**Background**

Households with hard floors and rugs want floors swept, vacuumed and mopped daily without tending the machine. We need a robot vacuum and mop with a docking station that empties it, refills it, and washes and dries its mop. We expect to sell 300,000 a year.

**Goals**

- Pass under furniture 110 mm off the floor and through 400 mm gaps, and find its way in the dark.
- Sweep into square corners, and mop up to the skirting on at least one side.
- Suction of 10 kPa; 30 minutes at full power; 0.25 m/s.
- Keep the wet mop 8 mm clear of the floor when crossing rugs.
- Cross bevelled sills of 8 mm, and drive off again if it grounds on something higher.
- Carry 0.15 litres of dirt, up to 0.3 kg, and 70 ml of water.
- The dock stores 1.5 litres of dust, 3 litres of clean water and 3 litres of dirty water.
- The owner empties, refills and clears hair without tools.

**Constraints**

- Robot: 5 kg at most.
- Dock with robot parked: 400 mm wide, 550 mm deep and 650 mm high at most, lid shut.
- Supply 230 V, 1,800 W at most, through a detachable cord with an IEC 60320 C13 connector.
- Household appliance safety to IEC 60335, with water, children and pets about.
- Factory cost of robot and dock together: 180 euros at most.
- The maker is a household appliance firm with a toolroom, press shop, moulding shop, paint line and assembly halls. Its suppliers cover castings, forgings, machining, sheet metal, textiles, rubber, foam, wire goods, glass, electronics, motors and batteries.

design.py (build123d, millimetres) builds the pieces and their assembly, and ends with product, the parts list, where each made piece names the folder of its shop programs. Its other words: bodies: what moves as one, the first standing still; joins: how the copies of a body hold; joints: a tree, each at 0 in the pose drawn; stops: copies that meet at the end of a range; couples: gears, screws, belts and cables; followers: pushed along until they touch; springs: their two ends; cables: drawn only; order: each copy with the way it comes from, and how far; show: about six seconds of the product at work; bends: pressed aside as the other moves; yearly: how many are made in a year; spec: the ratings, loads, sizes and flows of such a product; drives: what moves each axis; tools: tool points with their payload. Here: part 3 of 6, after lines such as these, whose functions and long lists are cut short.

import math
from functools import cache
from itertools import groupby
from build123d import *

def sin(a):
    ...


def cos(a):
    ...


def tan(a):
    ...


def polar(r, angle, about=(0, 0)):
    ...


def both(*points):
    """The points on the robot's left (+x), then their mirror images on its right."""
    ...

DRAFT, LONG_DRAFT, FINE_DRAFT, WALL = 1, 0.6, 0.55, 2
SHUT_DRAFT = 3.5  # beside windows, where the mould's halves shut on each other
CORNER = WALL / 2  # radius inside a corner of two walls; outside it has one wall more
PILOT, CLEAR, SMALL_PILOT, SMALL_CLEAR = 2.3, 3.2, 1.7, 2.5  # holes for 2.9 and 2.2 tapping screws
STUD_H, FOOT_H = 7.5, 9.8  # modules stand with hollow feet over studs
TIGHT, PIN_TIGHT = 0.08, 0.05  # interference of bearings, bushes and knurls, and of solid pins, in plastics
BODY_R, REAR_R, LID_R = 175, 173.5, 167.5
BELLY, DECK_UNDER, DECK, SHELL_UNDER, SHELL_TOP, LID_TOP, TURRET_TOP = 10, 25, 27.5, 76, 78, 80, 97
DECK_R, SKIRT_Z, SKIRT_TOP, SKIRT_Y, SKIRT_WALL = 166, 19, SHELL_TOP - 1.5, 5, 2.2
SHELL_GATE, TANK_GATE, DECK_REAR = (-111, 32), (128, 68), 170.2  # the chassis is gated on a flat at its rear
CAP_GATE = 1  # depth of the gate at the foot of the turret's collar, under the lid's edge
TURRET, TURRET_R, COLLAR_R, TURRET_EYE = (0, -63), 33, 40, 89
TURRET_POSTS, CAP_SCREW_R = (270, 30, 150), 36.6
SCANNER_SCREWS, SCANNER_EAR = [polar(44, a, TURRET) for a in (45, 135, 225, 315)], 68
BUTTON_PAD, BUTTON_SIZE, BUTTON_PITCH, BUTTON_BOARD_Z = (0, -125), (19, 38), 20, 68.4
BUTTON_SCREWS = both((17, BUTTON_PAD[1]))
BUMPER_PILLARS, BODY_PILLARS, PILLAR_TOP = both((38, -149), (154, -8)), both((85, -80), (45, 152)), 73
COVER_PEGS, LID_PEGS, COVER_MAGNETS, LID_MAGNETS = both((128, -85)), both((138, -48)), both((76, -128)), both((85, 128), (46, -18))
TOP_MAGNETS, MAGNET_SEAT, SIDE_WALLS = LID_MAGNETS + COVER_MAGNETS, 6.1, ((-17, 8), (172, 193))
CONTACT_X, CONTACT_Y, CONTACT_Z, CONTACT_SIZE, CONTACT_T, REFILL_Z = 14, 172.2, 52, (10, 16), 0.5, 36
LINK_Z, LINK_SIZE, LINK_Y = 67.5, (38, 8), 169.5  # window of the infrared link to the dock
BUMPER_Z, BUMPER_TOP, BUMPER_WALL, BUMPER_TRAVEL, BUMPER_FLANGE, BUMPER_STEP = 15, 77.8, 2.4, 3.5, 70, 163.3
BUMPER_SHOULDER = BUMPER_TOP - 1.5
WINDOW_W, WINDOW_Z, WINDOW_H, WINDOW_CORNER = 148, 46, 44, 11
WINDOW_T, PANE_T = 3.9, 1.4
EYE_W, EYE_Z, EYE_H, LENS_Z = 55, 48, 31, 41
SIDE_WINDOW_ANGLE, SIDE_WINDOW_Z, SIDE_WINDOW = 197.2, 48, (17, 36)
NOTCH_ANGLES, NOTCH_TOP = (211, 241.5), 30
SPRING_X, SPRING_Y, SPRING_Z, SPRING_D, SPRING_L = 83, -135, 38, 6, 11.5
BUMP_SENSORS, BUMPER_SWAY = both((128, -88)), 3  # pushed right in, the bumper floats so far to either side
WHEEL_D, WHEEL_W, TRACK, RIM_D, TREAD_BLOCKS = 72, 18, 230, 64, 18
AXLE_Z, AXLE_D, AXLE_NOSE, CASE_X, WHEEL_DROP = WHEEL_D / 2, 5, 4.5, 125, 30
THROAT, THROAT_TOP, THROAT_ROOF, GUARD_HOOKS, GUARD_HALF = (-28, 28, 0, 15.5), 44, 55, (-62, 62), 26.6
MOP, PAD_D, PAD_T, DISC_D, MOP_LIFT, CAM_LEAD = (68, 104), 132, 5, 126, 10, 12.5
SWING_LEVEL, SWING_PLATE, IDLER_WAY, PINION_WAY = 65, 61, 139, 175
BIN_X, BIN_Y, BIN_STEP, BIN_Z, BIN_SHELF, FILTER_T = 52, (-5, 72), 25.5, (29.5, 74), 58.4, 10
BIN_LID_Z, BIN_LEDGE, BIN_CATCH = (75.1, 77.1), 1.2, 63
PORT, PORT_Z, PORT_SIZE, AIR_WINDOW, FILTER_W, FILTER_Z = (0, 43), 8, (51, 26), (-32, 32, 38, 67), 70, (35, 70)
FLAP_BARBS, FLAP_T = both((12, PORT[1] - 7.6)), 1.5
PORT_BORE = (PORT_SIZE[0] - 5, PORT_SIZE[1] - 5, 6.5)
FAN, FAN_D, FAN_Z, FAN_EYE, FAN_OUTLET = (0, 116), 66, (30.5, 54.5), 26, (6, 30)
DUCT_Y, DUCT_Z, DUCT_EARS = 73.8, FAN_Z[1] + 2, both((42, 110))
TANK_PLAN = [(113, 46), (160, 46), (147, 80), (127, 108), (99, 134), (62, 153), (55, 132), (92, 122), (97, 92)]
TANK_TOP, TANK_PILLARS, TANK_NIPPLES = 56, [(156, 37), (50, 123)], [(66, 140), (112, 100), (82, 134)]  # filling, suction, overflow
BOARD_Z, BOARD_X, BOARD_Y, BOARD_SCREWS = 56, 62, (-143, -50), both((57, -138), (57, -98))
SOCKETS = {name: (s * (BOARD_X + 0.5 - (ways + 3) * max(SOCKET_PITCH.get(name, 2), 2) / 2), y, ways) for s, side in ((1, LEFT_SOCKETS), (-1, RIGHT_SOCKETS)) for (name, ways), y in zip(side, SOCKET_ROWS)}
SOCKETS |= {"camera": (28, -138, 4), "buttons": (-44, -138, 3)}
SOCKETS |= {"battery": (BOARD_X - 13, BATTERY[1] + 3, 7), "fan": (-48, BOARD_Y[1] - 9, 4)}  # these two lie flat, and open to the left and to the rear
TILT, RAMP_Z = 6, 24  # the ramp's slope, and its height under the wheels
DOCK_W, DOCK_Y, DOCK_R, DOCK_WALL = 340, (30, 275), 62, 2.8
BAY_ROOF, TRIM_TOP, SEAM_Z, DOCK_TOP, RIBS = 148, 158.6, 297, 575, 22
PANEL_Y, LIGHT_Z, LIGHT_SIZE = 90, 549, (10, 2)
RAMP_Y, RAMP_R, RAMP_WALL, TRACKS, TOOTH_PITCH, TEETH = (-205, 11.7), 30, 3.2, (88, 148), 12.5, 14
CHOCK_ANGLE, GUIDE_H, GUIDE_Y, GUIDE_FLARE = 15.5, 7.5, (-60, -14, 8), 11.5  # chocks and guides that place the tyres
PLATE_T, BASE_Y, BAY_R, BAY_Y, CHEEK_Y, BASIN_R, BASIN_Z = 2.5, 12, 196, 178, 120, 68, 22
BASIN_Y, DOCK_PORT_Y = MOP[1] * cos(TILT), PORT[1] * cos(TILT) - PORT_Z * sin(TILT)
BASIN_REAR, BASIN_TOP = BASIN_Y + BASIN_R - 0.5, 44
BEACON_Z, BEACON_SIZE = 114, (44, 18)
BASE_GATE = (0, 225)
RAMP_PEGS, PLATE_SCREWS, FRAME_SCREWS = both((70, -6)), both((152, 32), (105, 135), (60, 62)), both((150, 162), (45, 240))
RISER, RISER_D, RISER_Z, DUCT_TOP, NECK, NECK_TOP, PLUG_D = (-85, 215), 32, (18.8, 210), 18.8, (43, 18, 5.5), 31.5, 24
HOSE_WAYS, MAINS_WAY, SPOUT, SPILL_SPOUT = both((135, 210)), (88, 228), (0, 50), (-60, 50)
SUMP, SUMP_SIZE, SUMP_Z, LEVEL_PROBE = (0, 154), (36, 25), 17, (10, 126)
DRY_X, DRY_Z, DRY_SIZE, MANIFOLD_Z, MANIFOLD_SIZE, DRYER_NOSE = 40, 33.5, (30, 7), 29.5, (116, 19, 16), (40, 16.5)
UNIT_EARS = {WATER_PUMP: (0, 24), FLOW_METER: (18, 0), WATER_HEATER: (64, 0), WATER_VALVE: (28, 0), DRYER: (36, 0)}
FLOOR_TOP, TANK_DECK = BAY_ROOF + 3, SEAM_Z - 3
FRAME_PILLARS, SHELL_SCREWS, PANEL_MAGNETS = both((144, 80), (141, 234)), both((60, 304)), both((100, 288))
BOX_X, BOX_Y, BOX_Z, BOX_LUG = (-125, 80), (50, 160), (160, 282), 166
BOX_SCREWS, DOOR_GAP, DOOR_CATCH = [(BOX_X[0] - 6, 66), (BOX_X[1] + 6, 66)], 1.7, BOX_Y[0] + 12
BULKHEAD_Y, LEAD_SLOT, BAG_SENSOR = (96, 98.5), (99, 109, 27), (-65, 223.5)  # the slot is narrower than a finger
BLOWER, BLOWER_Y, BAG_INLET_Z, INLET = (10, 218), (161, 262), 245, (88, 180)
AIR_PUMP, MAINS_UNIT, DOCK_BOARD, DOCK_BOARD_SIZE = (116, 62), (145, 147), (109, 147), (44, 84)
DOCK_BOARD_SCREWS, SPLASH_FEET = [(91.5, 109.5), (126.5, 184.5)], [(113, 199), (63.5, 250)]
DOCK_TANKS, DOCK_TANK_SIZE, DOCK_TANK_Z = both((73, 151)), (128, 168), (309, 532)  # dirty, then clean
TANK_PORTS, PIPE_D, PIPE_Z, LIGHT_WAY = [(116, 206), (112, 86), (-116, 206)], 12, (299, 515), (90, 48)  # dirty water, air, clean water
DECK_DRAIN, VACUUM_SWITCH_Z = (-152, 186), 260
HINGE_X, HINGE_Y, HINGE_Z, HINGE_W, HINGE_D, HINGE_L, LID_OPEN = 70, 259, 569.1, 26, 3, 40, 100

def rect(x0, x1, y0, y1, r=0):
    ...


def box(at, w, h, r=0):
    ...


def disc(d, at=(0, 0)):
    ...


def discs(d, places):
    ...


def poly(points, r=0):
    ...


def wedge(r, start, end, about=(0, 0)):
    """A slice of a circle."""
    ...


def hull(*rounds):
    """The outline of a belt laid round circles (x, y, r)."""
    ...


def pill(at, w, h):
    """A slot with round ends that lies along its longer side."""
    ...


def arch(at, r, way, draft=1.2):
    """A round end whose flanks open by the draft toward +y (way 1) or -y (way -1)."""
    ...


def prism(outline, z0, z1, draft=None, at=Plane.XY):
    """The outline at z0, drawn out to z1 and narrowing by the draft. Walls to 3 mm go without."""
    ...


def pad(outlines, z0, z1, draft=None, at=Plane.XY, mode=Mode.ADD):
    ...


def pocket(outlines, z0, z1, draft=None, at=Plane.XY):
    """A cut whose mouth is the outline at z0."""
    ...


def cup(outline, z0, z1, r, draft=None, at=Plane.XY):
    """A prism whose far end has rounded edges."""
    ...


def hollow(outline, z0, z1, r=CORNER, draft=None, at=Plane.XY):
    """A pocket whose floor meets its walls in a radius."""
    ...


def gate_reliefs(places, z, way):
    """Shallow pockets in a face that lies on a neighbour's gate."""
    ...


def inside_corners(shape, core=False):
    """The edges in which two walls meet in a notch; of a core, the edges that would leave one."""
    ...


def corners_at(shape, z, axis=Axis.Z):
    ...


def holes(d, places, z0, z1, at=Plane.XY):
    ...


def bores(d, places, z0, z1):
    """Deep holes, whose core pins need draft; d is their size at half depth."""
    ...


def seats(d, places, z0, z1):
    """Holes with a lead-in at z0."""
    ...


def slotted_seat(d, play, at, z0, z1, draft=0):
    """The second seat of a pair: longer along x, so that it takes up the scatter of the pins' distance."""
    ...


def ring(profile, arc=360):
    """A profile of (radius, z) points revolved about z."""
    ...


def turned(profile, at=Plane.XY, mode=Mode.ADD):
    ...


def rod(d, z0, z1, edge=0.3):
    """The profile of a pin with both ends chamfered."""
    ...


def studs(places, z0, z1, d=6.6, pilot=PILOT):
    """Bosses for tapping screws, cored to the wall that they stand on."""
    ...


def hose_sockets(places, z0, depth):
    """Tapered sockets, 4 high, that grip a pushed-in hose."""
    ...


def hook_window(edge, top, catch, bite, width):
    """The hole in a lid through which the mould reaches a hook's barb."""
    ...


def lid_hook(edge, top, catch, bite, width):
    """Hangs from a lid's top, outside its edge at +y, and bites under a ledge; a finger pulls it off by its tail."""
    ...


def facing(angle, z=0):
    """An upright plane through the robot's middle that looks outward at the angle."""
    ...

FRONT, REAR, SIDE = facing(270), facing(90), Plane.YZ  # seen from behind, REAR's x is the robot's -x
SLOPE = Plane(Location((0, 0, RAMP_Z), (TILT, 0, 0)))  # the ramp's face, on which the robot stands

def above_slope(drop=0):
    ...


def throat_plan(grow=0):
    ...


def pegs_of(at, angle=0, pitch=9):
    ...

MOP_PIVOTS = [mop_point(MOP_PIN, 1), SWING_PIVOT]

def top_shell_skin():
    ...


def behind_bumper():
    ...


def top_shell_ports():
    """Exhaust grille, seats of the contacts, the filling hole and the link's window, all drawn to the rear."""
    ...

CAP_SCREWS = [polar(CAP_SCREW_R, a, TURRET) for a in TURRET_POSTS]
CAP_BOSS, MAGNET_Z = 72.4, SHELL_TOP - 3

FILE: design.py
def make_top_shell():
    inner, pillar_tops = REAR_R - SKIRT_WALL, BUMPER_PILLARS + BODY_PILLARS
    with BuildPart() as part:
        add(top_shell_skin() & behind_bumper())
        pad(disc(2 * (BUMPER_STEP - BUMPER_SWAY - 0.3), (0, BUMPER_TRAVEL - 0.3)), SHELL_UNDER, SHELL_TOP)
        hollow(disc(2 * inner), SKIRT_Z, SHELL_UNDER, CORNER, LONG_DRAFT)
        pad(rect(-BIN_X - 5.9, BIN_X + 5.9, BIN_Y[0] - 2.8, BIN_Y[1] - 3, 6), SHELL_UNDER, SHELL_UNDER - 5)
        fillet(corners_at(part.part, SHELL_UNDER), CORNER)
        pad(discs(10.4, pillar_tops), SHELL_TOP, PILLAR_TOP)
        pocket(discs(6.6, pillar_tops), SHELL_TOP, PILLAR_TOP + WALL)
        holes(CLEAR, pillar_tops, PILLAR_TOP, SHELL_TOP)
        pad(discs(9, CAP_SCREWS), SHELL_UNDER, CAP_BOSS - 1.8)
        pocket(discs(5.5, CAP_SCREWS), SHELL_TOP, CAP_BOSS)
        holes(SMALL_CLEAR, CAP_SCREWS, CAP_BOSS, CAP_BOSS - 2)
        pad(discs(13, TOP_MAGNETS), SHELL_UNDER, MAGNET_Z - 4.6)
        pocket(discs(9.6, TOP_MAGNETS), SHELL_TOP, MAGNET_Z - 0.1)
        holes(MAGNET_SEAT, TOP_MAGNETS, MAGNET_Z, MAGNET_Z - 3.1)
        studs(SCANNER_SCREWS, SHELL_UNDER, SCANNER_EAR)
        studs(BUTTON_SCREWS, SHELL_UNDER, BUTTON_BOARD_Z + 1.6, 5, SMALL_PILOT)
        pad(discs(8.4, MOP_PIVOTS), SHELL_UNDER, SWING_LEVEL + 3.8)
        seats(4.1, MOP_PIVOTS[1:], SWING_LEVEL + 3.8, SHELL_UNDER)
        slotted_seat(4.2, 0.8, MOP_PIVOTS[0], SWING_LEVEL + 3.8, SHELL_UNDER, FINE_DRAFT)
        pocket(rect(-BIN_X - 4, BIN_X + 4, BIN_Y[0] - 0.3, BIN_Y[1] + 0.9, 5), SHELL_UNDER - 5, SHELL_TOP)
        pocket(box((0, LID_R - 2), 36, 9, 3), SHELL_TOP, SHELL_TOP - 0.9)  # for a fingertip under the lid
        pocket([disc(61, TURRET), pill(BUTTON_PAD, *BUTTON_SIZE)], SHELL_TOP, SHELL_UNDER)
        pocket(pill(BUTTON_PAD, BUTTON_SIZE[0] + 4.4, BUTTON_SIZE[1] + 4.4), SHELL_TOP, SHELL_TOP - 0.9)
        holes(3.3, COVER_PEGS + LID_PEGS, SHELL_TOP, SHELL_UNDER)
        add(top_shell_ports(), mode=Mode.SUBTRACT)
    return part.part

def make_link_window():
    """Black to the eye and clear to infrared; flat behind, and flush with the shell outside."""
    w, h = LINK_SIZE
    with BuildPart() as part:
        add(prism(pill((0, LINK_Z), w, h), LINK_Y, REAR_R, None, REAR) & top_shell_skin())
        pad(pill((0, LINK_Z), w + 2, h + 2), LINK_Y, LINK_Y - 1, None, REAR)
        pocket(pill((0, LINK_Z), w - 3, h - 3), LINK_Y - 1, LINK_Y + 1, None, REAR)
    return part.part


def lid_blank(y0, y1):
    turned([(0, SHELL_TOP), (LID_R, SHELL_TOP), (LID_R, LID_TOP - 0.7), (LID_R - 0.7, LID_TOP), (0, LID_TOP)])
    pad(rect(-200, 200, y0, y1), SHELL_TOP, LID_TOP, mode=Mode.INTERSECT)
    holes(2 * COLLAR_R + 0.6, [TURRET], SHELL_TOP, LID_TOP)


def lid_fittings(pegs, magnets):
    for x, y in pegs:
        turned(rod(3, SHELL_TOP - 2.8, SHELL_TOP + 1, 0.4), Plane((x, y, 0)))
    holes(1.2, pegs, SHELL_TOP - 3, SHELL_TOP - 0.2)
    pad(discs(9, magnets), SHELL_TOP, MAGNET_Z)
    holes(MAGNET_SEAT, magnets, MAGNET_Z, SHELL_TOP)


def make_front_cover():
    with BuildPart() as part:
        lid_blank(-200, TURRET[1] - 0.3)
        pocket(pill(BUTTON_PAD, BUTTON_SIZE[0] + 0.4, BUTTON_SIZE[1] + 0.4), LID_TOP, SHELL_TOP)
        lid_fittings(COVER_PEGS, COVER_MAGNETS)
    return part.part


def make_rear_lid():
    with BuildPart() as part:
        lid_blank(TURRET[1] + 0.3, 200)
        lid_fittings(LID_PEGS, LID_MAGNETS)
        gate_reliefs([SHELL_GATE], SHELL_TOP, 1)
        pocket(box((0, TURRET[1] + COLLAR_R), 7, 2.4), SHELL_TOP, SHELL_TOP + CAP_GATE + 0.05)
    return part.part


def turret_skin():
    return ring([(0, SHELL_TOP), (TURRET_R, SHELL_TOP), (TURRET_R - 0.25, TURRET_TOP - 0.7), (TURRET_R - 0.9, TURRET_TOP), (0, TURRET_TOP)])


FACE_D, FACE_T = 63, 0.5


def make_turret_cap():
    """Collar, three posts and the roof over the scanner."""
    screws, gap = [polar(CAP_SCREW_R, a) for a in TURRET_POSTS], 4
    with BuildPart() as part:
        add(turret_skin())
        turned([(30, SHELL_TOP), (COLLAR_R, SHELL_TOP), (COLLAR_R, LID_TOP + 0.2), (COLLAR_R - 1, LID_TOP + 0.2), (COLLAR_R - 3, LID_TOP - 0.4), (30, LID_TOP - 0.4)])
        hollow(disc(2 * TURRET_R - 4.8), SHELL_TOP, TURRET_TOP - 2.5)
        pocket([wedge(TURRET_R + 0.8, a + gap - 1, a + 121 - gap) for a in TURRET_POSTS], SHELL_TOP - 0.1, TURRET_EYE, 0.8)
        pocket(disc(FACE_D + 0.2), TURRET_TOP, TURRET_TOP - FACE_T)
        studs(screws, SHELL_TOP, CAP_BOSS, 5, SMALL_PILOT)
    return part.part


def make_turret_face():
    with BuildPart() as part:
        pad(disc(FACE_D), 0, FACE_T)
    return part.part


BUTTONS = [(0, way * BUTTON_PITCH / 2) for way in (1, -1)]


def make_button_pad():
    w, h = BUTTON_SIZE
    with BuildPart() as part:
        pad(pill((0, 0), w + 4, h + 4), SHELL_TOP - 0.9, SHELL_TOP + 0.3)
        pad(pill((0, 0), w, h), SHELL_TOP, LID_TOP)
        pocket(pill((0, 0), w - 3, h - 3), SHELL_TOP - 0.9, LID_TOP - 1.5)
        pad(discs(4.5, BUTTONS), LID_TOP - 1.5, BUTTON_BOARD_Z + 3.85, 2)  # plungers over switches 2.1 high
    return part.part


def bumper_skin():
    drum = ring([(0, BUMPER_Z), (BODY_R, BUMPER_Z), (BODY_R - 0.6, BUMPER_SHOULDER), (BODY_R - 1, BUMPER_TOP - 0.5), (BODY_R - 2.1, BUMPER_TOP), (0, BUMPER_TOP)])
    return drum & prism(rect(-200, 200, -200, 0), BUMPER_Z, SHELL_TOP, LONG_DRAFT)


def window_plan(grow=0):
    return box((0, WINDOW_Z), WINDOW_W + 2 * grow, WINDOW_H + 2 * grow, WINDOW_CORNER + grow)


def side_window_plan(grow=0):
    return pill((0, SIDE_WINDOW_Z), SIDE_WINDOW[0] + 2 * grow, SIDE_WINDOW[1] + 2 * grow)


def bumper_ports():
    """The front window's opening, and the side window's with its bevel."""
    side = facing(SIDE_WINDOW_ANGLE)
    drawn = lambda grow, r: Solid.extrude(side.offset(r) * side_window_plan(grow), (-80, 0, 0))  # the slide leaves sideways
    bevel = prism(side_window_plan(1), BODY_R + 1, BODY_R - 2, 45, side) + drawn(1, BODY_R + 1)
    return [prism(window_plan(0.15), 150, 260, 0, FRONT) - prism(disc(2 * BODY_R - 9), 0, 80, 0), bevel + Pos(0, -0.5) * drawn(-2.7, BODY_R - 3.6)]


BUMPER_INNER = BODY_R - BUMPER_WALL


def bumper_room(z0=BUMPER_Z, z1=BUMPER_TOP - BUMPER_WALL, less=0):
    return prism(disc(2 * (BUMPER_INNER - less - (z0 - BUMPER_Z) * tan(FINE_DRAFT))), z0, z1, FINE_DRAFT)


def brush_notch():
    """Lets the side brush's arm out."""
    start, end = NOTCH_ANGLES
    half = BODY_R * sin((end - start) / 2)
    return prism(poly([(-half - 3.5, 5), (half + 3.5, 5), (half - 5, NOTCH_TOP), (-half + 5, NOTCH_TOP)], 3.5), 150, 300, 0, facing((start + end) / 2))


def make_bumper():
    """Its rim slides under the front cover. The springs centre it by the V-shaped eyes of its four lugs, in which it gives back, rocks and sways."""
    top, under, step = BUMPER_FLANGE + 2.6, BUMPER_TOP - BUMPER_WALL, BUMPER_STEP
    slots = [hull((x, y - 0.05, 3.3), *[(x + way * BUMPER_SWAY, y - BUMPER_TRAVEL + 0.05, 3.3) for way in (1, -1)]) for x, y in BUMPER_PILLARS]
    rib_x = [s * SPRING_X + x for s in (1, -1) for x in (-4, 0, 4)]
    ribs = [rect(x - 0.9, x + 0.9, -160, SPRING_Y - SPRING_L + 0.4) for x in rib_x]
    flags = [rect(x - 1.15, x + 1.15, -125, y - 1.4) for x, y in BUMP_SENSORS]
    lugs = [hull((x - 3, y - 3.3, 6.2), (x + 3, y - 3.3, 6.2), (x, y - 0.8, 6.2), (x * 1.1, y * 1.1 - 6, 11)) for x, y in BUMPER_PILLARS]
    with BuildPart() as part:
        add(bumper_skin())
        add(bumper_room(), mode=Mode.SUBTRACT)
        add(bumper_skin() & prism(disc(2 * step + 4.4), under, BUMPER_FLANGE))
        chamfer(corners_at(part.part, under), 0.8)
        add([prism(o, under, SPRING_Z - 4, FINE_DRAFT) & prism(disc(2 * BUMPER_INNER + 1), 0, under, 0) for o in ribs + flags])  # spring seats and flags
        pad([box((x, SPRING_Y - SPRING_L + 3), 1.7, 8) for x in rib_x], under, BUMPER_FLANGE, FINE_DRAFT)  # they run on into the rim
        pocket(disc(2 * step + 0.2), BUMPER_TOP, BUMPER_FLANGE, LONG_DRAFT)
        add([prism(o, BUMPER_FLANGE, top) & prism(disc(2 * step + 2), 0, top, 0) for o in lugs])
        pocket(slots, top, BUMPER_FLANGE)
        add([*bumper_ports(), brush_notch()], mode=Mode.SUBTRACT)
    return part.part


def curved_wall(outer, inner):
    """A wall concentric with the bumper, so far in from its outside."""
    return bumper_room(less=outer - BUMPER_WALL, z1=SHELL_TOP) - bumper_room(less=inner - BUMPER_WALL, z1=SHELL_TOP)


def make_front_window():
    """A dished black pane with a raised, bevelled frame round the camera."""
    eye = lambda grow: box((0, EYE_Z - 1), EYE_W + 2 * grow, EYE_H + 2 + 2 * grow, 2.5 + grow)
    with BuildPart() as part:
        add(curved_wall(0, WINDOW_T) & prism(window_plan(), 150, BODY_R + 2, FINE_DRAFT, FRONT))
        add(curved_wall(BUMPER_WALL, WINDOW_T) & prism(window_plan(1.7), 150, BODY_R, 0, FRONT))
        for side in (1, -1):
            bay = rect(*sorted((side * (EYE_W / 2 + 5.5), side * (WINDOW_W / 2 - 1.2))), WINDOW_Z - WINDOW_H / 2 + 1.6, WINDOW_Z + WINDOW_H / 2 - 1.6, 8)
            add(curved_wall(-3, 2.2) & prism(bay, BODY_R + 1, 150, 10, FRONT), mode=Mode.SUBTRACT)
        pocket(eye(4), BODY_R + 0.5, BODY_R - 3, 44, FRONT)
        pocket(box((0, EYE_Z), EYE_W, EYE_H, 2.5), BODY_R, 160, 1, FRONT)
    return part.part


def make_side_window():
    with BuildPart() as part:
        add(curved_wall(BUMPER_WALL, BUMPER_WALL + PANE_T) & prism(side_window_plan(), 165, BODY_R, 1, FRONT))
    return part.part


CONTACT_LEG = 7


def make_charging_contact():
    (w, h), t = CONTACT_SIZE, CONTACT_T
    with BuildPart() as part:
        pad(rect(-h / 2, h / 2, 0, 20, 2 * t), -w / 2, w / 2, 0, Plane.XZ)
        pocket([rect(-h / 2 + t, h / 2 - t, t, 20, t), rect(-h, h, CONTACT_LEG, 21)], -w, w, 0, Plane.XZ)
    return part.part


# ---------------------------------------------------------------- air and water
def bin_plan(inset=0, y0=BIN_Y[0]):
    return rect(-BIN_X + inset, BIN_X - inset, y0 + inset, BIN_Y[1] - inset, 5 - min(inset, 3))


def bin_body(inset):
    """The bin is shallow over the roller and deep behind it."""
    low, top = BIN_Z
    edge = CORNER if inset else 0  # its underside stays flat to the edge, for the gaskets
    return cup(bin_plan(inset), top, BIN_SHELF + inset, edge, LONG_DRAFT) + cup(bin_plan(inset, BIN_STEP - 0.4), top, low + inset, edge, LONG_DRAFT)


def bin_ports():
    return [prism(rect(-FILTER_W / 2, FILTER_W / 2, *FILTER_Z, 3), BIN_Y[1] - 2.7, 140, 0, REAR)]


FILTER_Y = BIN_Y[1] - 0.3


def make_dust_bin():
    """The filter plugs into its back, against four ribs; the lid's hooks bite under three ribs on each side."""
    floor = BIN_Z[0] + WALL
    with BuildPart() as part:
        add(bin_body(0))
        pad(poly([(BIN_STEP + y, BIN_SHELF + z) for y, z in ((-1.7, 0.5), (0.3, 0.5), (0.3, -1.5))]), 5 - BIN_X, BIN_X - 5, 0, SIDE)  # fills the notch under the shelf
        pad([box(at, 2 * BIN_LEDGE, 1.6) for at in both(*[(BIN_X, sum(BIN_Y) / 2 + y) for y in (-7, 0, 7)])], BIN_Z[1], BIN_CATCH, FINE_DRAFT)
        add(bin_body(WALL), mode=Mode.SUBTRACT)
        pad([throat_plan(1.8), rect(*THROAT[:2], BIN_Y[0] + 1, THROAT[2])], BIN_SHELF + WALL, BIN_SHELF + WALL + 1)
        pocket(throat_plan(), BIN_SHELF, BIN_SHELF + WALL + 1)
        pocket(box((PORT[0], PORT[1] + 1.7), 39, 13.5, 4), BIN_Z[0], floor)
        holes(2.5, FLAP_BARBS, BIN_Z[0], floor)
        pad([box(at, 2.2, 6) for at in both((FILTER_W / 2 - 2, FILTER_Y - FILTER_T - 3), (18, FILTER_Y - FILTER_T - 3))], floor, FILTER_Z[1] - 2, FINE_DRAFT)
        pad([box(at, 1.6, FILTER_T) for at in both((18, FILTER_Y - FILTER_T / 2 - 1))], floor, FILTER_Z[0])
        add(bin_ports(), mode=Mode.SUBTRACT)
    return part.part


def bin_hooks(shape):
    return [Pos(0, sum(BIN_Y) / 2) * Rot(0, 0, a) * shape(BIN_X + BIN_LEDGE, BIN_LID_Z[1], BIN_CATCH - 0.03, 0.7, 20) for a in (90, -90)]


def make_bin_lid():
    """Two hooks squeeze its gasket; it comes off to empty and rinse the bin."""
    under, top = BIN_LID_Z
    wells = both((38, 38))  # for finger and thumb
    with BuildPart() as part:
        pad(bin_plan(), under, top)
        pad([box(at, 18, 26, 7) for at in wells], under, under - 11)
        fillet(corners_at(part.part, under), 0.6)
        add(bin_hooks(lid_hook))
        add(bin_hooks(hook_window), mode=Mode.SUBTRACT)
        add(prism(bin_plan(WALL + 0.1), under, under - 4, LONG_DRAFT) - cup(bin_plan(WALL + 1.5), under - 4, under, 0.7))
        pad([box(at, 1.6, 56) for at in both((24, 34))], top, SHELL_TOP - 0.05)  # the rear lid keeps the bin down by these
        for at in wells:
            hollow(box(at, 14.4, 22.4, 5.2), top, under - 9)
    return part.part


def make_inlet_flap():
    """Bonded along its front edge over the throat: the air lifts it, and it keeps the dirt in."""
    t0, t1, u0, u1 = THROAT
    with BuildPart() as part:
        pad(box((0, 0), t1 - t0 + 3, u1 - u0 + 4, 2), 0, 0.8)
    return part.part


def make_bin_flap():
    """Hangs on two barbs under the bin's port: the robot's fan pulls it shut, the dock's pulls it open."""
    neck = FLAP_T + WALL
    with BuildPart() as part:
        pad(box(PORT, PORT_BORE[0] - 3, PORT_BORE[1] - 1.4, 5.5), 0, FLAP_T)
        for at in FLAP_BARBS:
            turned([(0, FLAP_T), (1.2, FLAP_T), (1.2, neck), (1.8, neck), (0.8, neck + 2.5), (0, neck + 2.5)], Plane((*at, 0)))
    return part.part


def gasket(outline, hole, thickness):
    with BuildPart() as part:
        pad(outline, 0, thickness, 0)
        pocket(hole, 0, thickness, 0)
    return part.part


GASKETS = {  # outside and inside: width, height, corner; then the thickness
    "bin": ((2 * BIN_X, BIN_Y[1] - BIN_Y[0], 5), (2 * BIN_X - 4.4, BIN_Y[1] - BIN_Y[0] - 4.4, 2), 1.5),
    "throat": ((64, 23.5, 5), (56, 15.5, 2), 2),
    "port": ((PORT_BORE[0] + 8, PORT_BORE[1] + 8, 10.5), PORT_BORE, 3),
    "filter": ((78, 42, 6), (64, 29, 3), 3),
    "door": ((BOX_X[1] - BOX_X[0] + 2, BOX_Z[1] - BOX_Z[0] + 2, 13), (BOX_X[1] - BOX_X[0] - 5, BOX_Z[1] - BOX_Z[0] - 5, 9.5), 2.5),
}


def foam_frame(name):
    outside, inside, thickness = GASKETS[name]
    return gasket(box((0, 0), *outside), box((0, 0), *inside), thickness)


def make_bin_gasket():
    return foam_frame("bin")


def make_throat_gasket():
    return foam_frame("throat")


def make_port_gasket():
    return foam_frame("port")


def make_filter_gasket():
    return foam_frame("filter")


def make_door_gasket():
    return foam_frame("door")


def make_fan_gasket():
    return gasket(disc(FAN_EYE + 12), disc(FAN_EYE), 3)


DUCT_FLANGE = (40, 31, 74)  # half width, foot and top


DUCT_HALF, DUCT_REAR, SHOE_R = AIR_WINDOW[1] + WALL + 0.3, FAN[1] - FAN_D / 2 - 0.8, FAN_EYE / 2 + 8


def fan_duct_body():
    """A box behind the filter, and a low shoe from there over the fan's eye."""
    shoe = hull((*FAN, SHOE_R), *[(*at, 1) for at in both((DUCT_HALF - 1, DUCT_Y + 2), (DUCT_HALF - 1, DUCT_REAR))])
    return prism(shoe, DUCT_Z, AIR_WINDOW[3] + WALL, LONG_DRAFT) + prism(rect(-DUCT_HALF, DUCT_HALF, DUCT_Y + 1, DUCT_REAR), DUCT_Z, AIR_WINDOW[2] - WALL, LONG_DRAFT)


def fan_duct_slide():
    """Forms the inside, and the flat face on which the filter's gasket lies."""
    half, rear = DUCT_HALF - WALL, DUCT_REAR - WALL
    mouth = cup(rect(-half, half, *AIR_WINDOW[2:], 1.5), DUCT_Y - 1, rear - 0.2, CORNER, FINE_DRAFT, REAR)
    plan = hull((*FAN, SHOE_R - WALL), *[(*at, 3) for at in both((half - 3.5, DUCT_Y), (half - 3.5, rear - 1))])
    taper = prism(rect(-50, 50, DUCT_Z + WALL - 0.1, AIR_WINDOW[3] - 0.3), DUCT_Y - 4, 150, FINE_DRAFT, REAR)
    tongue = (prism(plan, DUCT_Z, AIR_WINDOW[3], 0) & taper).solid()
    face = prism(rect(-45, 45, 20, DUCT_Y), DUCT_FLANGE[1] - 3, DUCT_FLANGE[2] + 3, 0)
    return [face + mouth + tongue.fillet(CORNER, inside_corners(tongue, core=True))]


def make_fan_duct():
    half, foot, top = DUCT_FLANGE
    with BuildPart() as part:
        add(fan_duct_body())
        for end in (foot, top):
            pad(rect(-half, half, DUCT_Y - 1, DUCT_Y + 2.3), DUCT_Z, end, LONG_DRAFT)
        fillet(inside_corners(part.part).filter_by_position(Axis.Y, DUCT_Y, DUCT_Y + 3), CORNER)
        pad([hull((x, y, 4.7), (x / 2.2, y, 9)) for x, y in DUCT_EARS], DUCT_Z, DUCT_Z + WALL)
        add(fan_duct_slide(), mode=Mode.SUBTRACT)
        holes(FAN_EYE, [FAN], DUCT_Z, DUCT_Z + WALL + 1)
        holes(CLEAR, DUCT_EARS, DUCT_Z, DUCT_Z + WALL)
    return part.part


def make_fan_mount():
    r, z = FAN_D / 2, FAN_Z[0]
    with BuildPart() as part:
        turned([(r - 8, DECK), (r + 2.2 - CORNER, DECK), (r + 2.2, DECK + CORNER), (r + 2.2, z + 4), (r - 0.2, z + 4), (r - 0.2, z), (r - 8, z)])
    return part.part


def tank_plan(inset=0):
    return Face(poly(TANK_PLAN, 5).outer_wire().offset_2d(-inset)) if inset else poly(TANK_PLAN, 5)


def make_water_tank():
    with BuildPart() as part:
        pad(tank_plan(), TANK_TOP, DECK)
        pocket(tank_plan(1.8), TANK_TOP, DECK + 1.8)
    return part.part


def make_water_tank_lid():
    top = TANK_TOP + WALL
    with BuildPart() as part:
        pad([tank_plan()] + [hull((*at, 4.7), (*to, 5)) for at, to in zip(TANK_PILLARS, ((150, 53), (63, 136)))], TANK_TOP, top)
        pad(tank_plan(1.9), TANK_TOP, TANK_TOP - 2)
        pocket(tank_plan(3.2), TANK_TOP - 2, TANK_TOP)
        pad(disc(5.6, TANK_NIPPLES[1]), TANK_TOP, DECK + 3, LONG_DRAFT)  # the dip tube
        hose_sockets(TANK_NIPPLES, top, top - DECK)
        holes(CLEAR, TANK_PILLARS, TANK_TOP, top)
    return part.part


def bare_board(outline, screws, hole, pegs=()):
    with BuildPart() as part:
        pad(outline, 0, 1.6)
        holes(hole, screws, 0, 1.6)
        if pegs:
            holes(3, pegs, 0, 1.6)
    return part.part


MAIN_BOARD_PLAN = (-BOARD_X, BOARD_X, *BOARD_Y, 3)
BUTTON_BOARD_PLAN = (-21, 21, BUTTON_PAD[1] - 16, BUTTON_PAD[1] + 16, 3)
DOCK_BOARD_PLAN = (DOCK_BOARD[0] - DOCK_BOARD_SIZE[0] / 2, DOCK_BOARD[0] + DOCK_BOARD_SIZE[0] / 2, DOCK_BOARD[1] - DOCK_BOARD_SIZE[1] / 2, DOCK_BOARD[1] + DOCK_BOARD_SIZE[1] / 2, 3)


def make_main_board():
    (bx, by, _), (fx, fy, _) = SOCKETS["battery"], SOCKETS["fan"]
    pegs = [at for s in (1, -1) for at in ((bx + 4.32, by + s * 6.85), (fx + s * 2.35, fy + 4.32))]  # of the two Molex Micro-Fit 43650 sockets
    return bare_board(rect(*MAIN_BOARD_PLAN), BOARD_SCREWS, 3.2, pegs)


def make_button_board():
    return bare_board(rect(*BUTTON_BOARD_PLAN), BUTTON_SCREWS, 2.7)


def make_dock_board():
    return bare_board(rect(*DOCK_BOARD_PLAN), DOCK_BOARD_SCREWS, 3.2)


# ---------------------------------------------------------------- dock
def dock_plan(inset=0):
    return rect(-DOCK_W / 2 + inset, DOCK_W / 2 - inset, DOCK_Y[0] + inset, DOCK_Y[1] - inset, DOCK_R - inset)


def base_plan(inset=0, y0=BASE_Y):
    x, r = DOCK_W / 2, DOCK_R
    return hull(*[(s * (x - r), DOCK_Y[1] - r, r - inset) for s in (1, -1)], *[(s * (x - 5), y0 + 5, 5 - inset) for s in (1, -1)])


def basin_plans(grow):
    return [disc(2 * (BASIN_R + grow), (s * MOP[0], BASIN_Y)) for s in (1, -1)] + [rect(-MOP[0] + 3, MOP[0] - 3, 72 - grow, BASIN_REAR + grow)]


def basin_back(z):
    """The outside of the basin's rear wall."""
    return BASIN_REAR + DOCK_WALL - (BASIN_TOP - z) * tan(DRAFT)


def sump_plan(grow=0):
    return box(SUMP, SUMP_SIZE[0] + 2 * grow, SUMP_SIZE[1] + 2 * grow, 8 + grow)


def bay(grow):
    """The room that the robot backs into, above the sloping floor."""
    r, y = BAY_R + 1.1 + grow, BAY_Y + 1.1 + grow
    with BuildSketch() as plan:
        add([(disc(2 * r) & rect(-190, 190, 100, y)).face(), rect(-230, 230, -50, CHEEK_Y + grow)])
        fillet(plan.vertices().filter_by_position(Axis.Y, CHEEK_Y - 1, CHEEK_Y + 4).filter_by_position(Axis.X, -190, 190), 16 - grow)
    return prism(plan.face(), BAY_ROOF, 10, FINE_DRAFT) & above_slope(grow)


def base_ports():
    """Holes in the rear walls of the bay and the basin, drawn forward."""
    plans = [box((0, BEACON_Z), *BEACON_SIZE, 4), disc(7.7, (0, DOCK_REFILL[1])), *[disc(6.1, (-x, z)) for x, z in (SPOUT, SPILL_SPOUT)]]
    plans += discs(6 - TIGHT, both((CONTACT_X, DOCK_CONTACT[1])))
    outlets = [prism(box(at, *DRY_SIZE, 2), basin_back(DRY_Z) + 0.7, -40, 0, REAR) for at in both((DRY_X, DRY_Z))]  # warm air, under each pad
    return [prism(o, BAY_Y + 4.6, -40, 0, REAR) for o in plans] + outlets


def on_slope(y, z):
    """Where a point on the robot's middle plane lies in the room."""
    return y * cos(TILT) - z * sin(TILT), RAMP_Z + y * sin(TILT) + z * cos(TILT)


DOCK_CONTACT, DOCK_REFILL = on_slope(CONTACT_Y + CONTACT_T, CONTACT_Z), on_slope(REAR_R - 6, REFILL_Z)
PLATE_BOSS, UNIT_Z = 6, PLATE_T + STUD_H


def dock_base_skin():
    with BuildPart() as part:
        pad(base_plan(), PLATE_T, BAY_ROOF, FINE_DRAFT)
        add(bay(0), mode=Mode.SUBTRACT)
        pocket(basin_plans(0), BASIN_TOP, BASIN_Z)  # the wash basin
        fillet(inside_corners(part.part), DOCK_WALL / 2)
        pocket(sump_plan(), BASIN_Z, SUMP_Z)
    return part.part


def neck_plan(grow=0):
    w, h, r = NECK
    return box((0, DOCK_PORT_Y), w + 2 * grow, h + 2 * grow, r + grow)


def make_dock_base():
    t = DOCK_WALL
    with BuildPart() as room:
        pad(base_plan(t), PLATE_T, BAY_ROOF - t, FINE_DRAFT)
        add(bay(t), mode=Mode.SUBTRACT)
        pocket(basin_plans(t), BASIN_TOP, BASIN_Z - t)
        pocket(sump_plan(t), BASIN_Z - t, SUMP_Z - t)
    with BuildPart() as part:
        add(dock_base_skin())
        add(room.part, mode=Mode.SUBTRACT)
        fillet(inside_corners(part.part).filter_by(lambda edge: room.part.is_inside(edge @ 0.5, 0.01)), t / 2)
        for at in PLATE_SCREWS:
            under = on_slope(at[1], -1.5)[1] if at[1] < 40 else BASIN_Z - 1.5
            pad(disc(6.8, at), under, PLATE_BOSS, LONG_DRAFT)
            bores(PILOT, [at], PLATE_BOSS, under - 1)
        pad(discs(6.6, FRAME_SCREWS), BAY_ROOF - t, BAY_ROOF - 9)
        bores(PILOT, FRAME_SCREWS, BAY_ROOF, BAY_ROOF - 9)
        pocket(neck_plan(1.9), NECK_TOP, 20)
        holes(8.1, [SUMP, LEVEL_PROBE], BASIN_Z, SUMP_Z - t)
        pocket([disc(RISER_D + 1, RISER)] + discs(28, HOSE_WAYS) + [disc(18, MAINS_WAY)], BAY_ROOF, BAY_ROOF - t)
        add(base_ports(), mode=Mode.SUBTRACT)
    return part.part


UNIT_SCREWS = [(at[0] + way * dx, at[1] + way * dy) for at, (dx, dy) in UNIT_EARS.items() for way in (1, -1)]


def duct_plan(inset=0):
    return hull(*[(x, DOCK_PORT_Y, 19.5 - inset) for x in (6, -6)], (*RISER, 20 - inset))


def make_base_plate():
    with BuildPart() as part:
        pad([base_plan(), rect(-100, 100, -18, BASE_Y + 5, 8)], 0, PLATE_T)
        pad(base_plan(DOCK_WALL + 0.3), PLATE_T, PLATE_T + 3)
        pocket(base_plan(DOCK_WALL + 2), PLATE_T + 3, PLATE_T)
        pad(duct_plan(WALL + 0.05), PLATE_T, PLATE_T + 1.5)  # the tongue on which the duct is welded
        pocket(duct_plan(WALL + 1.4), PLATE_T + 1.5, PLATE_T)
        pad(discs(11, PLATE_SCREWS), PLATE_T, PLATE_BOSS)
        pocket(discs(6.6, PLATE_SCREWS), 0, PLATE_BOSS - 2.3)
        holes(CLEAR, PLATE_SCREWS, 0, PLATE_BOSS)
        pad(discs(8, RAMP_PEGS), PLATE_T, 12)
        pocket(discs(4, RAMP_PEGS), 12, PLATE_T)
        studs(UNIT_SCREWS, PLATE_T, UNIT_Z)
        seats(PLUG_D, [RISER], 1, PLATE_T)  # a blocked duct is cleared through here
        holes(PLUG_D + 6, [RISER], 0, 1)
        holes(6, both((128, 172), (24, 184)), 0, PLATE_T)  # leaks run out, far below the heater and the dryer
    return part.part


def make_duct_plug():
    r = PLUG_D / 2
    with BuildPart() as part:
        turned([(0, 0.1), (r + 2.7, 0.1), (r + 2.7, 1), (r + 0.2, 1), (r + 0.2, 4), (r - 0.6, 5), (r - 2.2, 5), (r - 2.4, 2), (0, 2)])
    return part.part


def make_suction_duct():
    with BuildPart() as part:
        pad(duct_plan(), PLATE_T, DUCT_TOP)
        pad(neck_plan(0.15), DUCT_TOP, NECK_TOP, LONG_DRAFT)
        pad(disc(RISER_D + 4.4, RISER), DUCT_TOP, DUCT_TOP + 12)
        hollow(duct_plan(WALL), PLATE_T, DUCT_TOP - WALL)
        pocket(neck_plan(-1.6), DUCT_TOP - WALL, NECK_TOP, LONG_DRAFT)
        holes(RISER_D - 4, [RISER], DUCT_TOP - WALL, DUCT_TOP)
        pocket(disc(RISER_D + 0.25, RISER), DUCT_TOP + 12, DUCT_TOP, FINE_DRAFT)
    return part.part


SEAL_LIP = PORT_Z + 0.8  # above the slope


def port_lip(foot, tip):
    """A flare from round the duct's neck up to the rim of the robot's chimney."""
    rim = box(PORT, PORT_BORE[0] + 2 * tip, PORT_BORE[1] + 2 * tip, PORT_BORE[2] + tip)
    return Solid.make_loft([(Pos(0, 0, NECK_TOP) * neck_plan(foot)).outer_wire(), (SLOPE.offset(SEAL_LIP) * rim).outer_wire()], ruled=True)


def make_port_seal():
    """The rigid neck backs it up; its lip flares outward, so that the suction presses it up against the chimney's rim."""
    with BuildPart() as part:
        pad(neck_plan(1.5), NECK_TOP, 23)
        add(port_lip(1.5, 1.9))
        pocket(neck_plan(-0.2), NECK_TOP, 23, 0)
        add(port_lip(-0.2, 1), mode=Mode.SUBTRACT)
    return part.part


def manifold_plan(inset=0):
    w, h, _ = MANIFOLD_SIZE
    return box((0, 0), w - 2 * inset, h - 2 * inset, 3.5 - inset)


def make_dryer_manifold():
    """Lies on the back of the basin's wall, drops over the dryer's nose, and shares the air between the two pads."""
    _, h, depth = MANIFOLD_SIZE
    with BuildPart() as part:
        pad(manifold_plan(), 0, depth)
        hollow(manifold_plan(1.8), 0, depth - 1.8, 0.9)
        pocket(rect(-DRYER_NOSE[0] / 2 - 0.2, DRYER_NOSE[0] / 2 + 0.2, -h, DRYER_NOSE[1] - h / 2 + 0.5), depth, depth - 1.8)
    return part.part


def tube(d, wall, length):
    with BuildPart() as part:
        pad(disc(d), 0, length, 0)
        holes(d - 2 * wall, [(0, 0)], 0, length)
    return part.part


def make_riser():
    return tube(RISER_D, WALL, RISER_Z[1] - RISER_Z[0])


def make_standpipe():
    return tube(PIPE_D, 1.5, PIPE_Z[1] - PIPE_Z[0])


def ramp_plan(inset=0):
    x, (y0, y1) = DOCK_W / 2, RAMP_Y
    return hull(*[(s * (x - RAMP_R), y0 + RAMP_R, RAMP_R - inset) for s in (1, -1)], *[(s * (x - 5), y1 - 5, 5 - inset) for s in (1, -1)])


def ramp_skin():
    return prism(ramp_plan(), 0, 30) - above_slope()

def make_ramp():
    half = (TRACKS[1] - TRACKS[0]) / 2
    first, outside = RAMP_Y[0] / cos(TILT) + 7, (TRACK + WHEEL_W) / 2
    crest, height = -AXLE_Z * sin(CHOCK_ANGLE), AXLE_Z * (1 - cos(CHOCK_ANGLE))
    chock = poly([(crest - 11, -0.5), (crest, height), (crest + (height + 0.5) / tan(CHOCK_ANGLE), -0.5)])
    ribs = [rect(x - 1, x + 1, -140, RAMP_Y[1] - 1) for x in (-133, -115, 115, 133)] + [rect(-168, 168, y - 1, y + 1) for y in (-110, -70, -30)] + [rect(-1, 1, -140, -30)]
    room = (prism(ramp_plan(2.5), -6, 30) - above_slope(RAMP_WALL)).solid()
    sockets = lambda d: [disc(d, RAMP_PEGS[0]), pill(RAMP_PEGS[1], d + 1.2, d)]  # the slot takes up the scatter of the pegs' distance
    with BuildPart() as part:
        add(ramp_skin())
        add(room.fillet(RAMP_WALL / 2, room.faces().sort_by(Axis.Z)[-1].edges()), mode=Mode.SUBTRACT)
        add([prism(o, 26, 0, LONG_DRAFT) - above_slope(1.9) for o in ribs] + [prism(o, 24, PLATE_T, LONG_DRAFT) - above_slope(1.9) for o in sockets(12.6)])
        pocket(sockets(8.3), PLATE_T, 19)
        pocket(rect(-100.5, 100.5, 0, 20), 0, PLATE_T + 0.2)
        across = SLOPE * Plane.YZ.location
        for side in (1, -1):  # each track has two staggered rows of teeth
            for row in (0, 1):
                x = sorted(side * (TRACKS[0] + half * k) for k in (row, row + 1))
                starts = [first + TOOTH_PITCH * (k + row / 2) for k in range(TEETH)]
                pocket([poly([(y, 1), (y + TOOTH_PITCH - 4.4, -1.5), (y + TOOTH_PITCH - 1, 0.3)]) for y in starts], *x, 0, Plane(across))
            pad(chock, side * (outside - WHEEL_W), side * outside, 0, Plane(across))  # touches the parked tyre, and keeps the robot on the pins
            guide = [(side * (outside + 2 + flare), y, 1.7) for flare, y in zip((GUIDE_FLARE, 0, 0), GUIDE_Y)]  # centres the robot within 0.5
            add([(prism(hull(*run), 14, 36, LONG_DRAFT) - above_slope(-GUIDE_H)) & above_slope(2) for run in zip(guide, guide[1:])])
    return part.part


TRAY_R, TRAY_Z, TROUGH_W, TROUGH_Z, CHANNEL_END = PAD_D / 2 + 0.5, (-4, -2), 6, -5, 167  # in the robot's sizes


def tray_troughs(grow):
    """The channel that catches the spout's jet, and the level trough that it feeds under both pads."""
    half, reach = TROUGH_W / 2 + grow, MOP[0] + TRAY_R - 3.5 + grow
    return [rect(-reach, reach, MOP[1] - half, MOP[1] + half, half - 1), rect(-half, half, MOP[1], CHANNEL_END + grow, half - 1)]


def make_wash_tray():
    """A washboard parallel to the pads: the trough wets their faces, the bars scrape them, and the water drops through the windows."""
    (under, top), pads = TRAY_Z, both(MOP)
    bars = [hull((*polar(18, a, at), 1), (*polar(62, a, at), 1)) for at in pads for a in (45, 90, 135, 225, 270, 315)]
    windows = [poly([polar(r, a + turn, at) for r, turn in ((26, 15), (58, 8), (58, 37), (26, 30))], 2) for at in pads for a in range(0, 360, 45)]
    legs = [box(polar(57, a, at), 2.2, 7) for at in pads for a in (45, 135, 270)]
    with BuildPart() as part:
        pad(discs(2 * TRAY_R, pads) + [rect(-MOP[0], MOP[0], MOP[1], MOP[1] + TRAY_R - 1)], under, top)
        pad(bars + tray_troughs(WALL), top, 0)
        pad(tray_troughs(1.8), under, TROUGH_Z - WALL)
        pad(legs, under, -22, FINE_DRAFT)
        pocket(tray_troughs(0), 0, TROUGH_Z)
        pocket(windows, top, under)
        add(SLOPE.location.inverse() * prism(rect(-200, 200, 0, 250), BASIN_Z, 0, 0), mode=Mode.SUBTRACT)  # the legs stand on the basin's floor
    return part.part


def strainer_skin():
    return prism(disc(24), 0, 12, SHUT_DRAFT)


def make_strainer():
    with BuildPart() as part:
        add(strainer_skin())
        pocket(disc(20.6), 0, 10.3, SHUT_DRAFT)
        add([prism(rect(9, 14, -0.8, 0.8), 0, 8, 1, Plane(Rot(0, 0, a))) for a in range(0, 360, 24)], mode=Mode.SUBTRACT)
    return part.part


def frame_skin(inset=0):
    return prism(dock_plan(inset), SEAM_Z, BAY_ROOF + (FLOOR_TOP - BAY_ROOF) * bool(inset), FINE_DRAFT)


def frame_ports():
    """Mains inlet (IEC 60320 C14 with fuse) and the blower's exhaust slots."""
    plans = [box((-INLET[0], INLET[1]), 27.4, 31.4, 2)] + [pill((x, z), 40, 3) for x in (-30, 20) for z in range(236, 280, 7)]
    return [prism(o, DOCK_Y[1] - 5, 340, 0, REAR) for o in plans]


def ahead_of_frame():
    return prism(rect(-220, 220, -50, PANEL_Y + 1.7), SEAM_Z + 30, BAY_ROOF - 30, FINE_DRAFT)


def make_dock_frame():
    front = ahead_of_frame()
    with BuildPart() as part:
        add(frame_skin())
        add(frame_skin(DOCK_WALL), mode=Mode.SUBTRACT)
        add(front, mode=Mode.SUBTRACT)
        pad(dock_plan(2.7), BAY_ROOF, FLOOR_TOP)
        add((prism(dock_plan(2.7), FLOOR_TOP, TRIM_TOP - 0.6) - prism(dock_plan(4.9), TRIM_TOP - 0.6, FLOOR_TOP)) & prism(rect(-200, 200, 0, PANEL_Y - 3), FLOOR_TOP, TRIM_TOP))
        pad(discs(20, FRAME_PILLARS), FLOOR_TOP, TANK_DECK)
        pad(disc(39.6, AIR_PUMP), FLOOR_TOP, FLOOR_TOP + 14)
        pad(disc(20, MAINS_WAY), FLOOR_TOP, FLOOR_TOP + 8)  # water on the floor runs down the hose ways, and not along the mains leads
        pad(box((BLOWER[0], BLOWER_Y[1] - 5), 76, 3.4, 1), FLOOR_TOP, BLOWER[1], FINE_DRAFT)
        fillet(corners_at(part.part, FLOOR_TOP).filter_by(lambda edge: edge.length > 20), DOCK_WALL / 2)
        pad([hull((s * 151, 83, 1.5), (s * 166, 93, 1.5)) for s in (1, -1)], FLOOR_TOP, FLOOR_TOP + 50, FINE_DRAFT)
        pocket(discs(15.2, FRAME_PILLARS), BAY_ROOF, TANK_DECK - 2.6)
        pad(discs(6.2, FRAME_PILLARS), TANK_DECK - 2.6, TANK_DECK - 10)
        bores(PILOT, FRAME_PILLARS, TANK_DECK, TANK_DECK - 10)
        pocket(arch((-BLOWER[0], BLOWER[1]), 32, 1), BLOWER_Y[1] - 9, BLOWER_Y[1], 0, REAR)
        pad([rect(x - 1, x + 1, *run) for x in (-90, 45) for run in ((BOX_Y[0] + 10, BULKHEAD_Y[0] - 2), (BULKHEAD_Y[1] + 2, BOX_Y[1] - 10))], FLOOR_TOP, BOX_Z[0] + 0.1)
        studs(BOX_SCREWS, FLOOR_TOP, BOX_LUG)
        studs(SPLASH_FEET + DOCK_BOARD_SCREWS + pegs_of(MAINS_UNIT, 90, 76), FLOOR_TOP, FLOOR_TOP + STUD_H)
        pocket(disc(35.4, AIR_PUMP), FLOOR_TOP + 14, FLOOR_TOP, FINE_DRAFT)
        pad([rect(BLOWER[0] + x - 1.1, BLOWER[0] + x + 1.1, BLOWER_Y[1] + 0.05, DOCK_Y[1] - 3) for x in (-18, 18)], FLOOR_TOP, BLOWER[1] - 22, FINE_DRAFT)
        pocket(disc(16, MAINS_WAY), BAY_ROOF, FLOOR_TOP + 8)
        pocket([disc(RISER_D + 1, RISER)] + discs(26, HOSE_WAYS) + discs(CLEAR, FRAME_SCREWS), FLOOR_TOP, BAY_ROOF)
        gate_reliefs([BASE_GATE], BAY_ROOF, 1)
        add(frame_ports(), mode=Mode.SUBTRACT)
    return part.part


def trim_skin():
    return prism(dock_plan(), BAY_ROOF, TRIM_TOP, LONG_DRAFT) & prism(rect(-200, 200, -50, PANEL_Y - 0.2), BAY_ROOF, TRIM_TOP, SHUT_DRAFT)


def make_trim_band():
    with BuildPart() as part:
        add(trim_skin())
        pocket(dock_plan(2.62), BAY_ROOF, TRIM_TOP, LONG_DRAFT)
    return part.part


def wrapped(profile):
    """A section (depth from the outside, z) run along the dock's front and round both corners."""
    x, y = DOCK_W / 2 - DOCK_R, DOCK_Y[0] + DOCK_R
    section = Plane((x, DOCK_Y[0], 0), x_dir=(0, 1, 0), z_dir=(1, 0, 0)) * profile
    corner = Solid.revolve(section, 90, Axis((x, y, 0), (0, 0, 1)))
    return Solid.extrude(section, (-2 * x, 0, 0)).fuse(corner, Solid.revolve(Pos(-2 * x, 0, 0) * section, 90, Axis((-x, y, 0), (0, 0, -1))))


PANEL_Z, PANEL_T, PANEL_BOSS = (TRIM_TOP + 0.3, SEAM_Z - 0.5), 3, DOCK_Y[0] + 9


def panel_face(depth, splay):
    """The panel's section: its flutes, and edges that splay for draft."""
    z0, z1 = PANEL_Z
    pitch = (z1 - z0) / RIBS
    crests = [(z0 + k * pitch + 0.4 * (k > 0), z0 + (k + 1) * pitch - 0.4 * (k < RIBS - 1)) for k in range(RIBS)]
    crests[0], crests[-1] = (z0 + 0.8, crests[0][1]), (crests[-1][0], z1 - 0.8)
    with BuildSketch() as section:
        with BuildLine():
            for (a, b), onward in zip(crests, [c[0] for c in crests[1:]] + [z1]):
                ThreePointArc((0, a), (0.8, (a + b) / 2), (0, b))
                Line((0, b), (0, onward))
            Polyline((0, z1), (depth, z1 + splay), (depth, z0 - splay), (0, z0), (0, crests[0][0]))
        make_face()
    return section.face()


def panel_ends():
    notch = poly([(PANEL_Y - 8, 256), (PANEL_Y + 8, 250), (PANEL_Y + 8, 290), (PANEL_Y - 8, 284)], 4)  # a fingertip pulls the panel off by these
    return Pos(0, -0.4, 0) * ahead_of_frame() - prism(notch, -DOCK_W, DOCK_W, 0, SIDE)


def make_ribbed_panel():
    with BuildPart() as part:
        add(wrapped(panel_face(PANEL_T, 0.2)))
        add(panel_ends(), mode=Mode.INTERSECT)
        pad(discs(9.4, PANEL_MAGNETS), DOCK_Y[0] + PANEL_T, PANEL_BOSS, 1, REAR)
        holes(MAGNET_SEAT, PANEL_MAGNETS, PANEL_BOSS, PANEL_BOSS - 3, REAR)
        holes(4.4, PANEL_MAGNETS, PANEL_BOSS, DOCK_Y[0] + PANEL_T, REAR)
    return part.part


def deck_bores():
    """Seats of the panel's magnets, then pilots of the shell's screws."""
    return [prism(o, PANEL_BOSS + 3.1, -40, 0, REAR) for o in discs(MAGNET_SEAT, PANEL_MAGNETS)], [prism(o, DOCK_Y[1] - 12, 340, 0, REAR) for o in discs(PILOT, SHELL_SCREWS)]


def make_tank_deck():
    (x, y), (w, h) = DOCK_TANKS[0], DOCK_TANK_SIZE
    guides = [box((0, y + way * 40), 2 * x + w + 16, 2.4) for way in (1, -1)] + [box(at, 2.4, h + 16) for at in DOCK_TANKS]
    with BuildPart() as part:
        pad(dock_plan(3.3), TANK_DECK, SEAM_Z)
        pad(dock_plan(3.3), SEAM_Z, SEAM_Z + 30)
        pocket(dock_plan(5.6), SEAM_Z + 30, SEAM_Z)
        pad(rect(-1.3, 1.3, DOCK_Y[0] + 4.5, DOCK_Y[1] - 9), SEAM_Z, SEAM_Z + 29, LONG_DRAFT)  # spilt water passes behind it to the drain
        pad(disc(13.6, LIGHT_WAY), SEAM_Z, SEAM_Z + 25, LONG_DRAFT)  # passes the light's plug, and keeps water from following its lead
        fillet(corners_at(part.part, SEAM_Z), 1.2)
        pad([rect(x - 2.7, x + 2.7, DOCK_Y[1] - 13.5, DOCK_Y[1] - 4.5) for x, _ in SHELL_SCREWS], SEAM_Z, SEAM_Z + 10.5)
        pad([box((x, PANEL_BOSS + 2.3), 11, 4.4) for x, _ in PANEL_MAGNETS], TANK_DECK, PANEL_MAGNETS[0][1] - 5.2, LONG_DRAFT)
        pad(guides, SEAM_Z, SEAM_Z + 40, FINE_DRAFT)  # funnel each tank onto its couplings before its pipes reach them
        pocket([dock_tank_plan(-5.7, at) for at in DOCK_TANKS], SEAM_Z + 40, SEAM_Z + 25, math.degrees(math.atan(0.5)))
        pocket([dock_tank_plan(1.8, at) for at in DOCK_TANKS], SEAM_Z + 25, SEAM_Z, LONG_DRAFT)
        pocket(disc(9.6, LIGHT_WAY), TANK_DECK, SEAM_Z + 25, LONG_DRAFT)
        pad(disc(6.4, DECK_DRAIN), TANK_DECK, TANK_DECK - 10)
        pocket(disc(4, DECK_DRAIN), SEAM_Z, TANK_DECK - 10)
        gate_reliefs(DOCK_TANKS, SEAM_Z, -1)
        holes(17.5, TANK_PORTS, TANK_DECK, SEAM_Z)
        holes(CLEAR, FRAME_PILLARS, TANK_DECK, SEAM_Z)
        add([bore for side in deck_bores() for bore in side], mode=Mode.SUBTRACT)
    return part.part


SHELL_TAPER = (DOCK_TOP - SEAM_Z) * tan(FINE_DRAFT)
LIGHT_Y, SHELL_SCREW_Y = DOCK_Y[0] + (LIGHT_Z - SEAM_Z) * tan(FINE_DRAFT), DOCK_Y[1] - 0.3


def shell_ports():
    countersink = ring([(0, -4), (CLEAR / 2, -4), (CLEAR / 2, CLEAR / 2 - 3), (3.15, 0.15), (3.15, 65), (0, 65)])
    return [prism(pill((0, LIGHT_Z), *LIGHT_SIZE), LIGHT_Y + 4, -40, 0, REAR)], [REAR.location * Pos(*at, SHELL_SCREW_Y) * countersink for at in SHELL_SCREWS]


HINGE_CHEEKS = [s * HINGE_X + way * (HINGE_W / 2 + 3.7) for s in (1, -1) for way in (1, -1)]
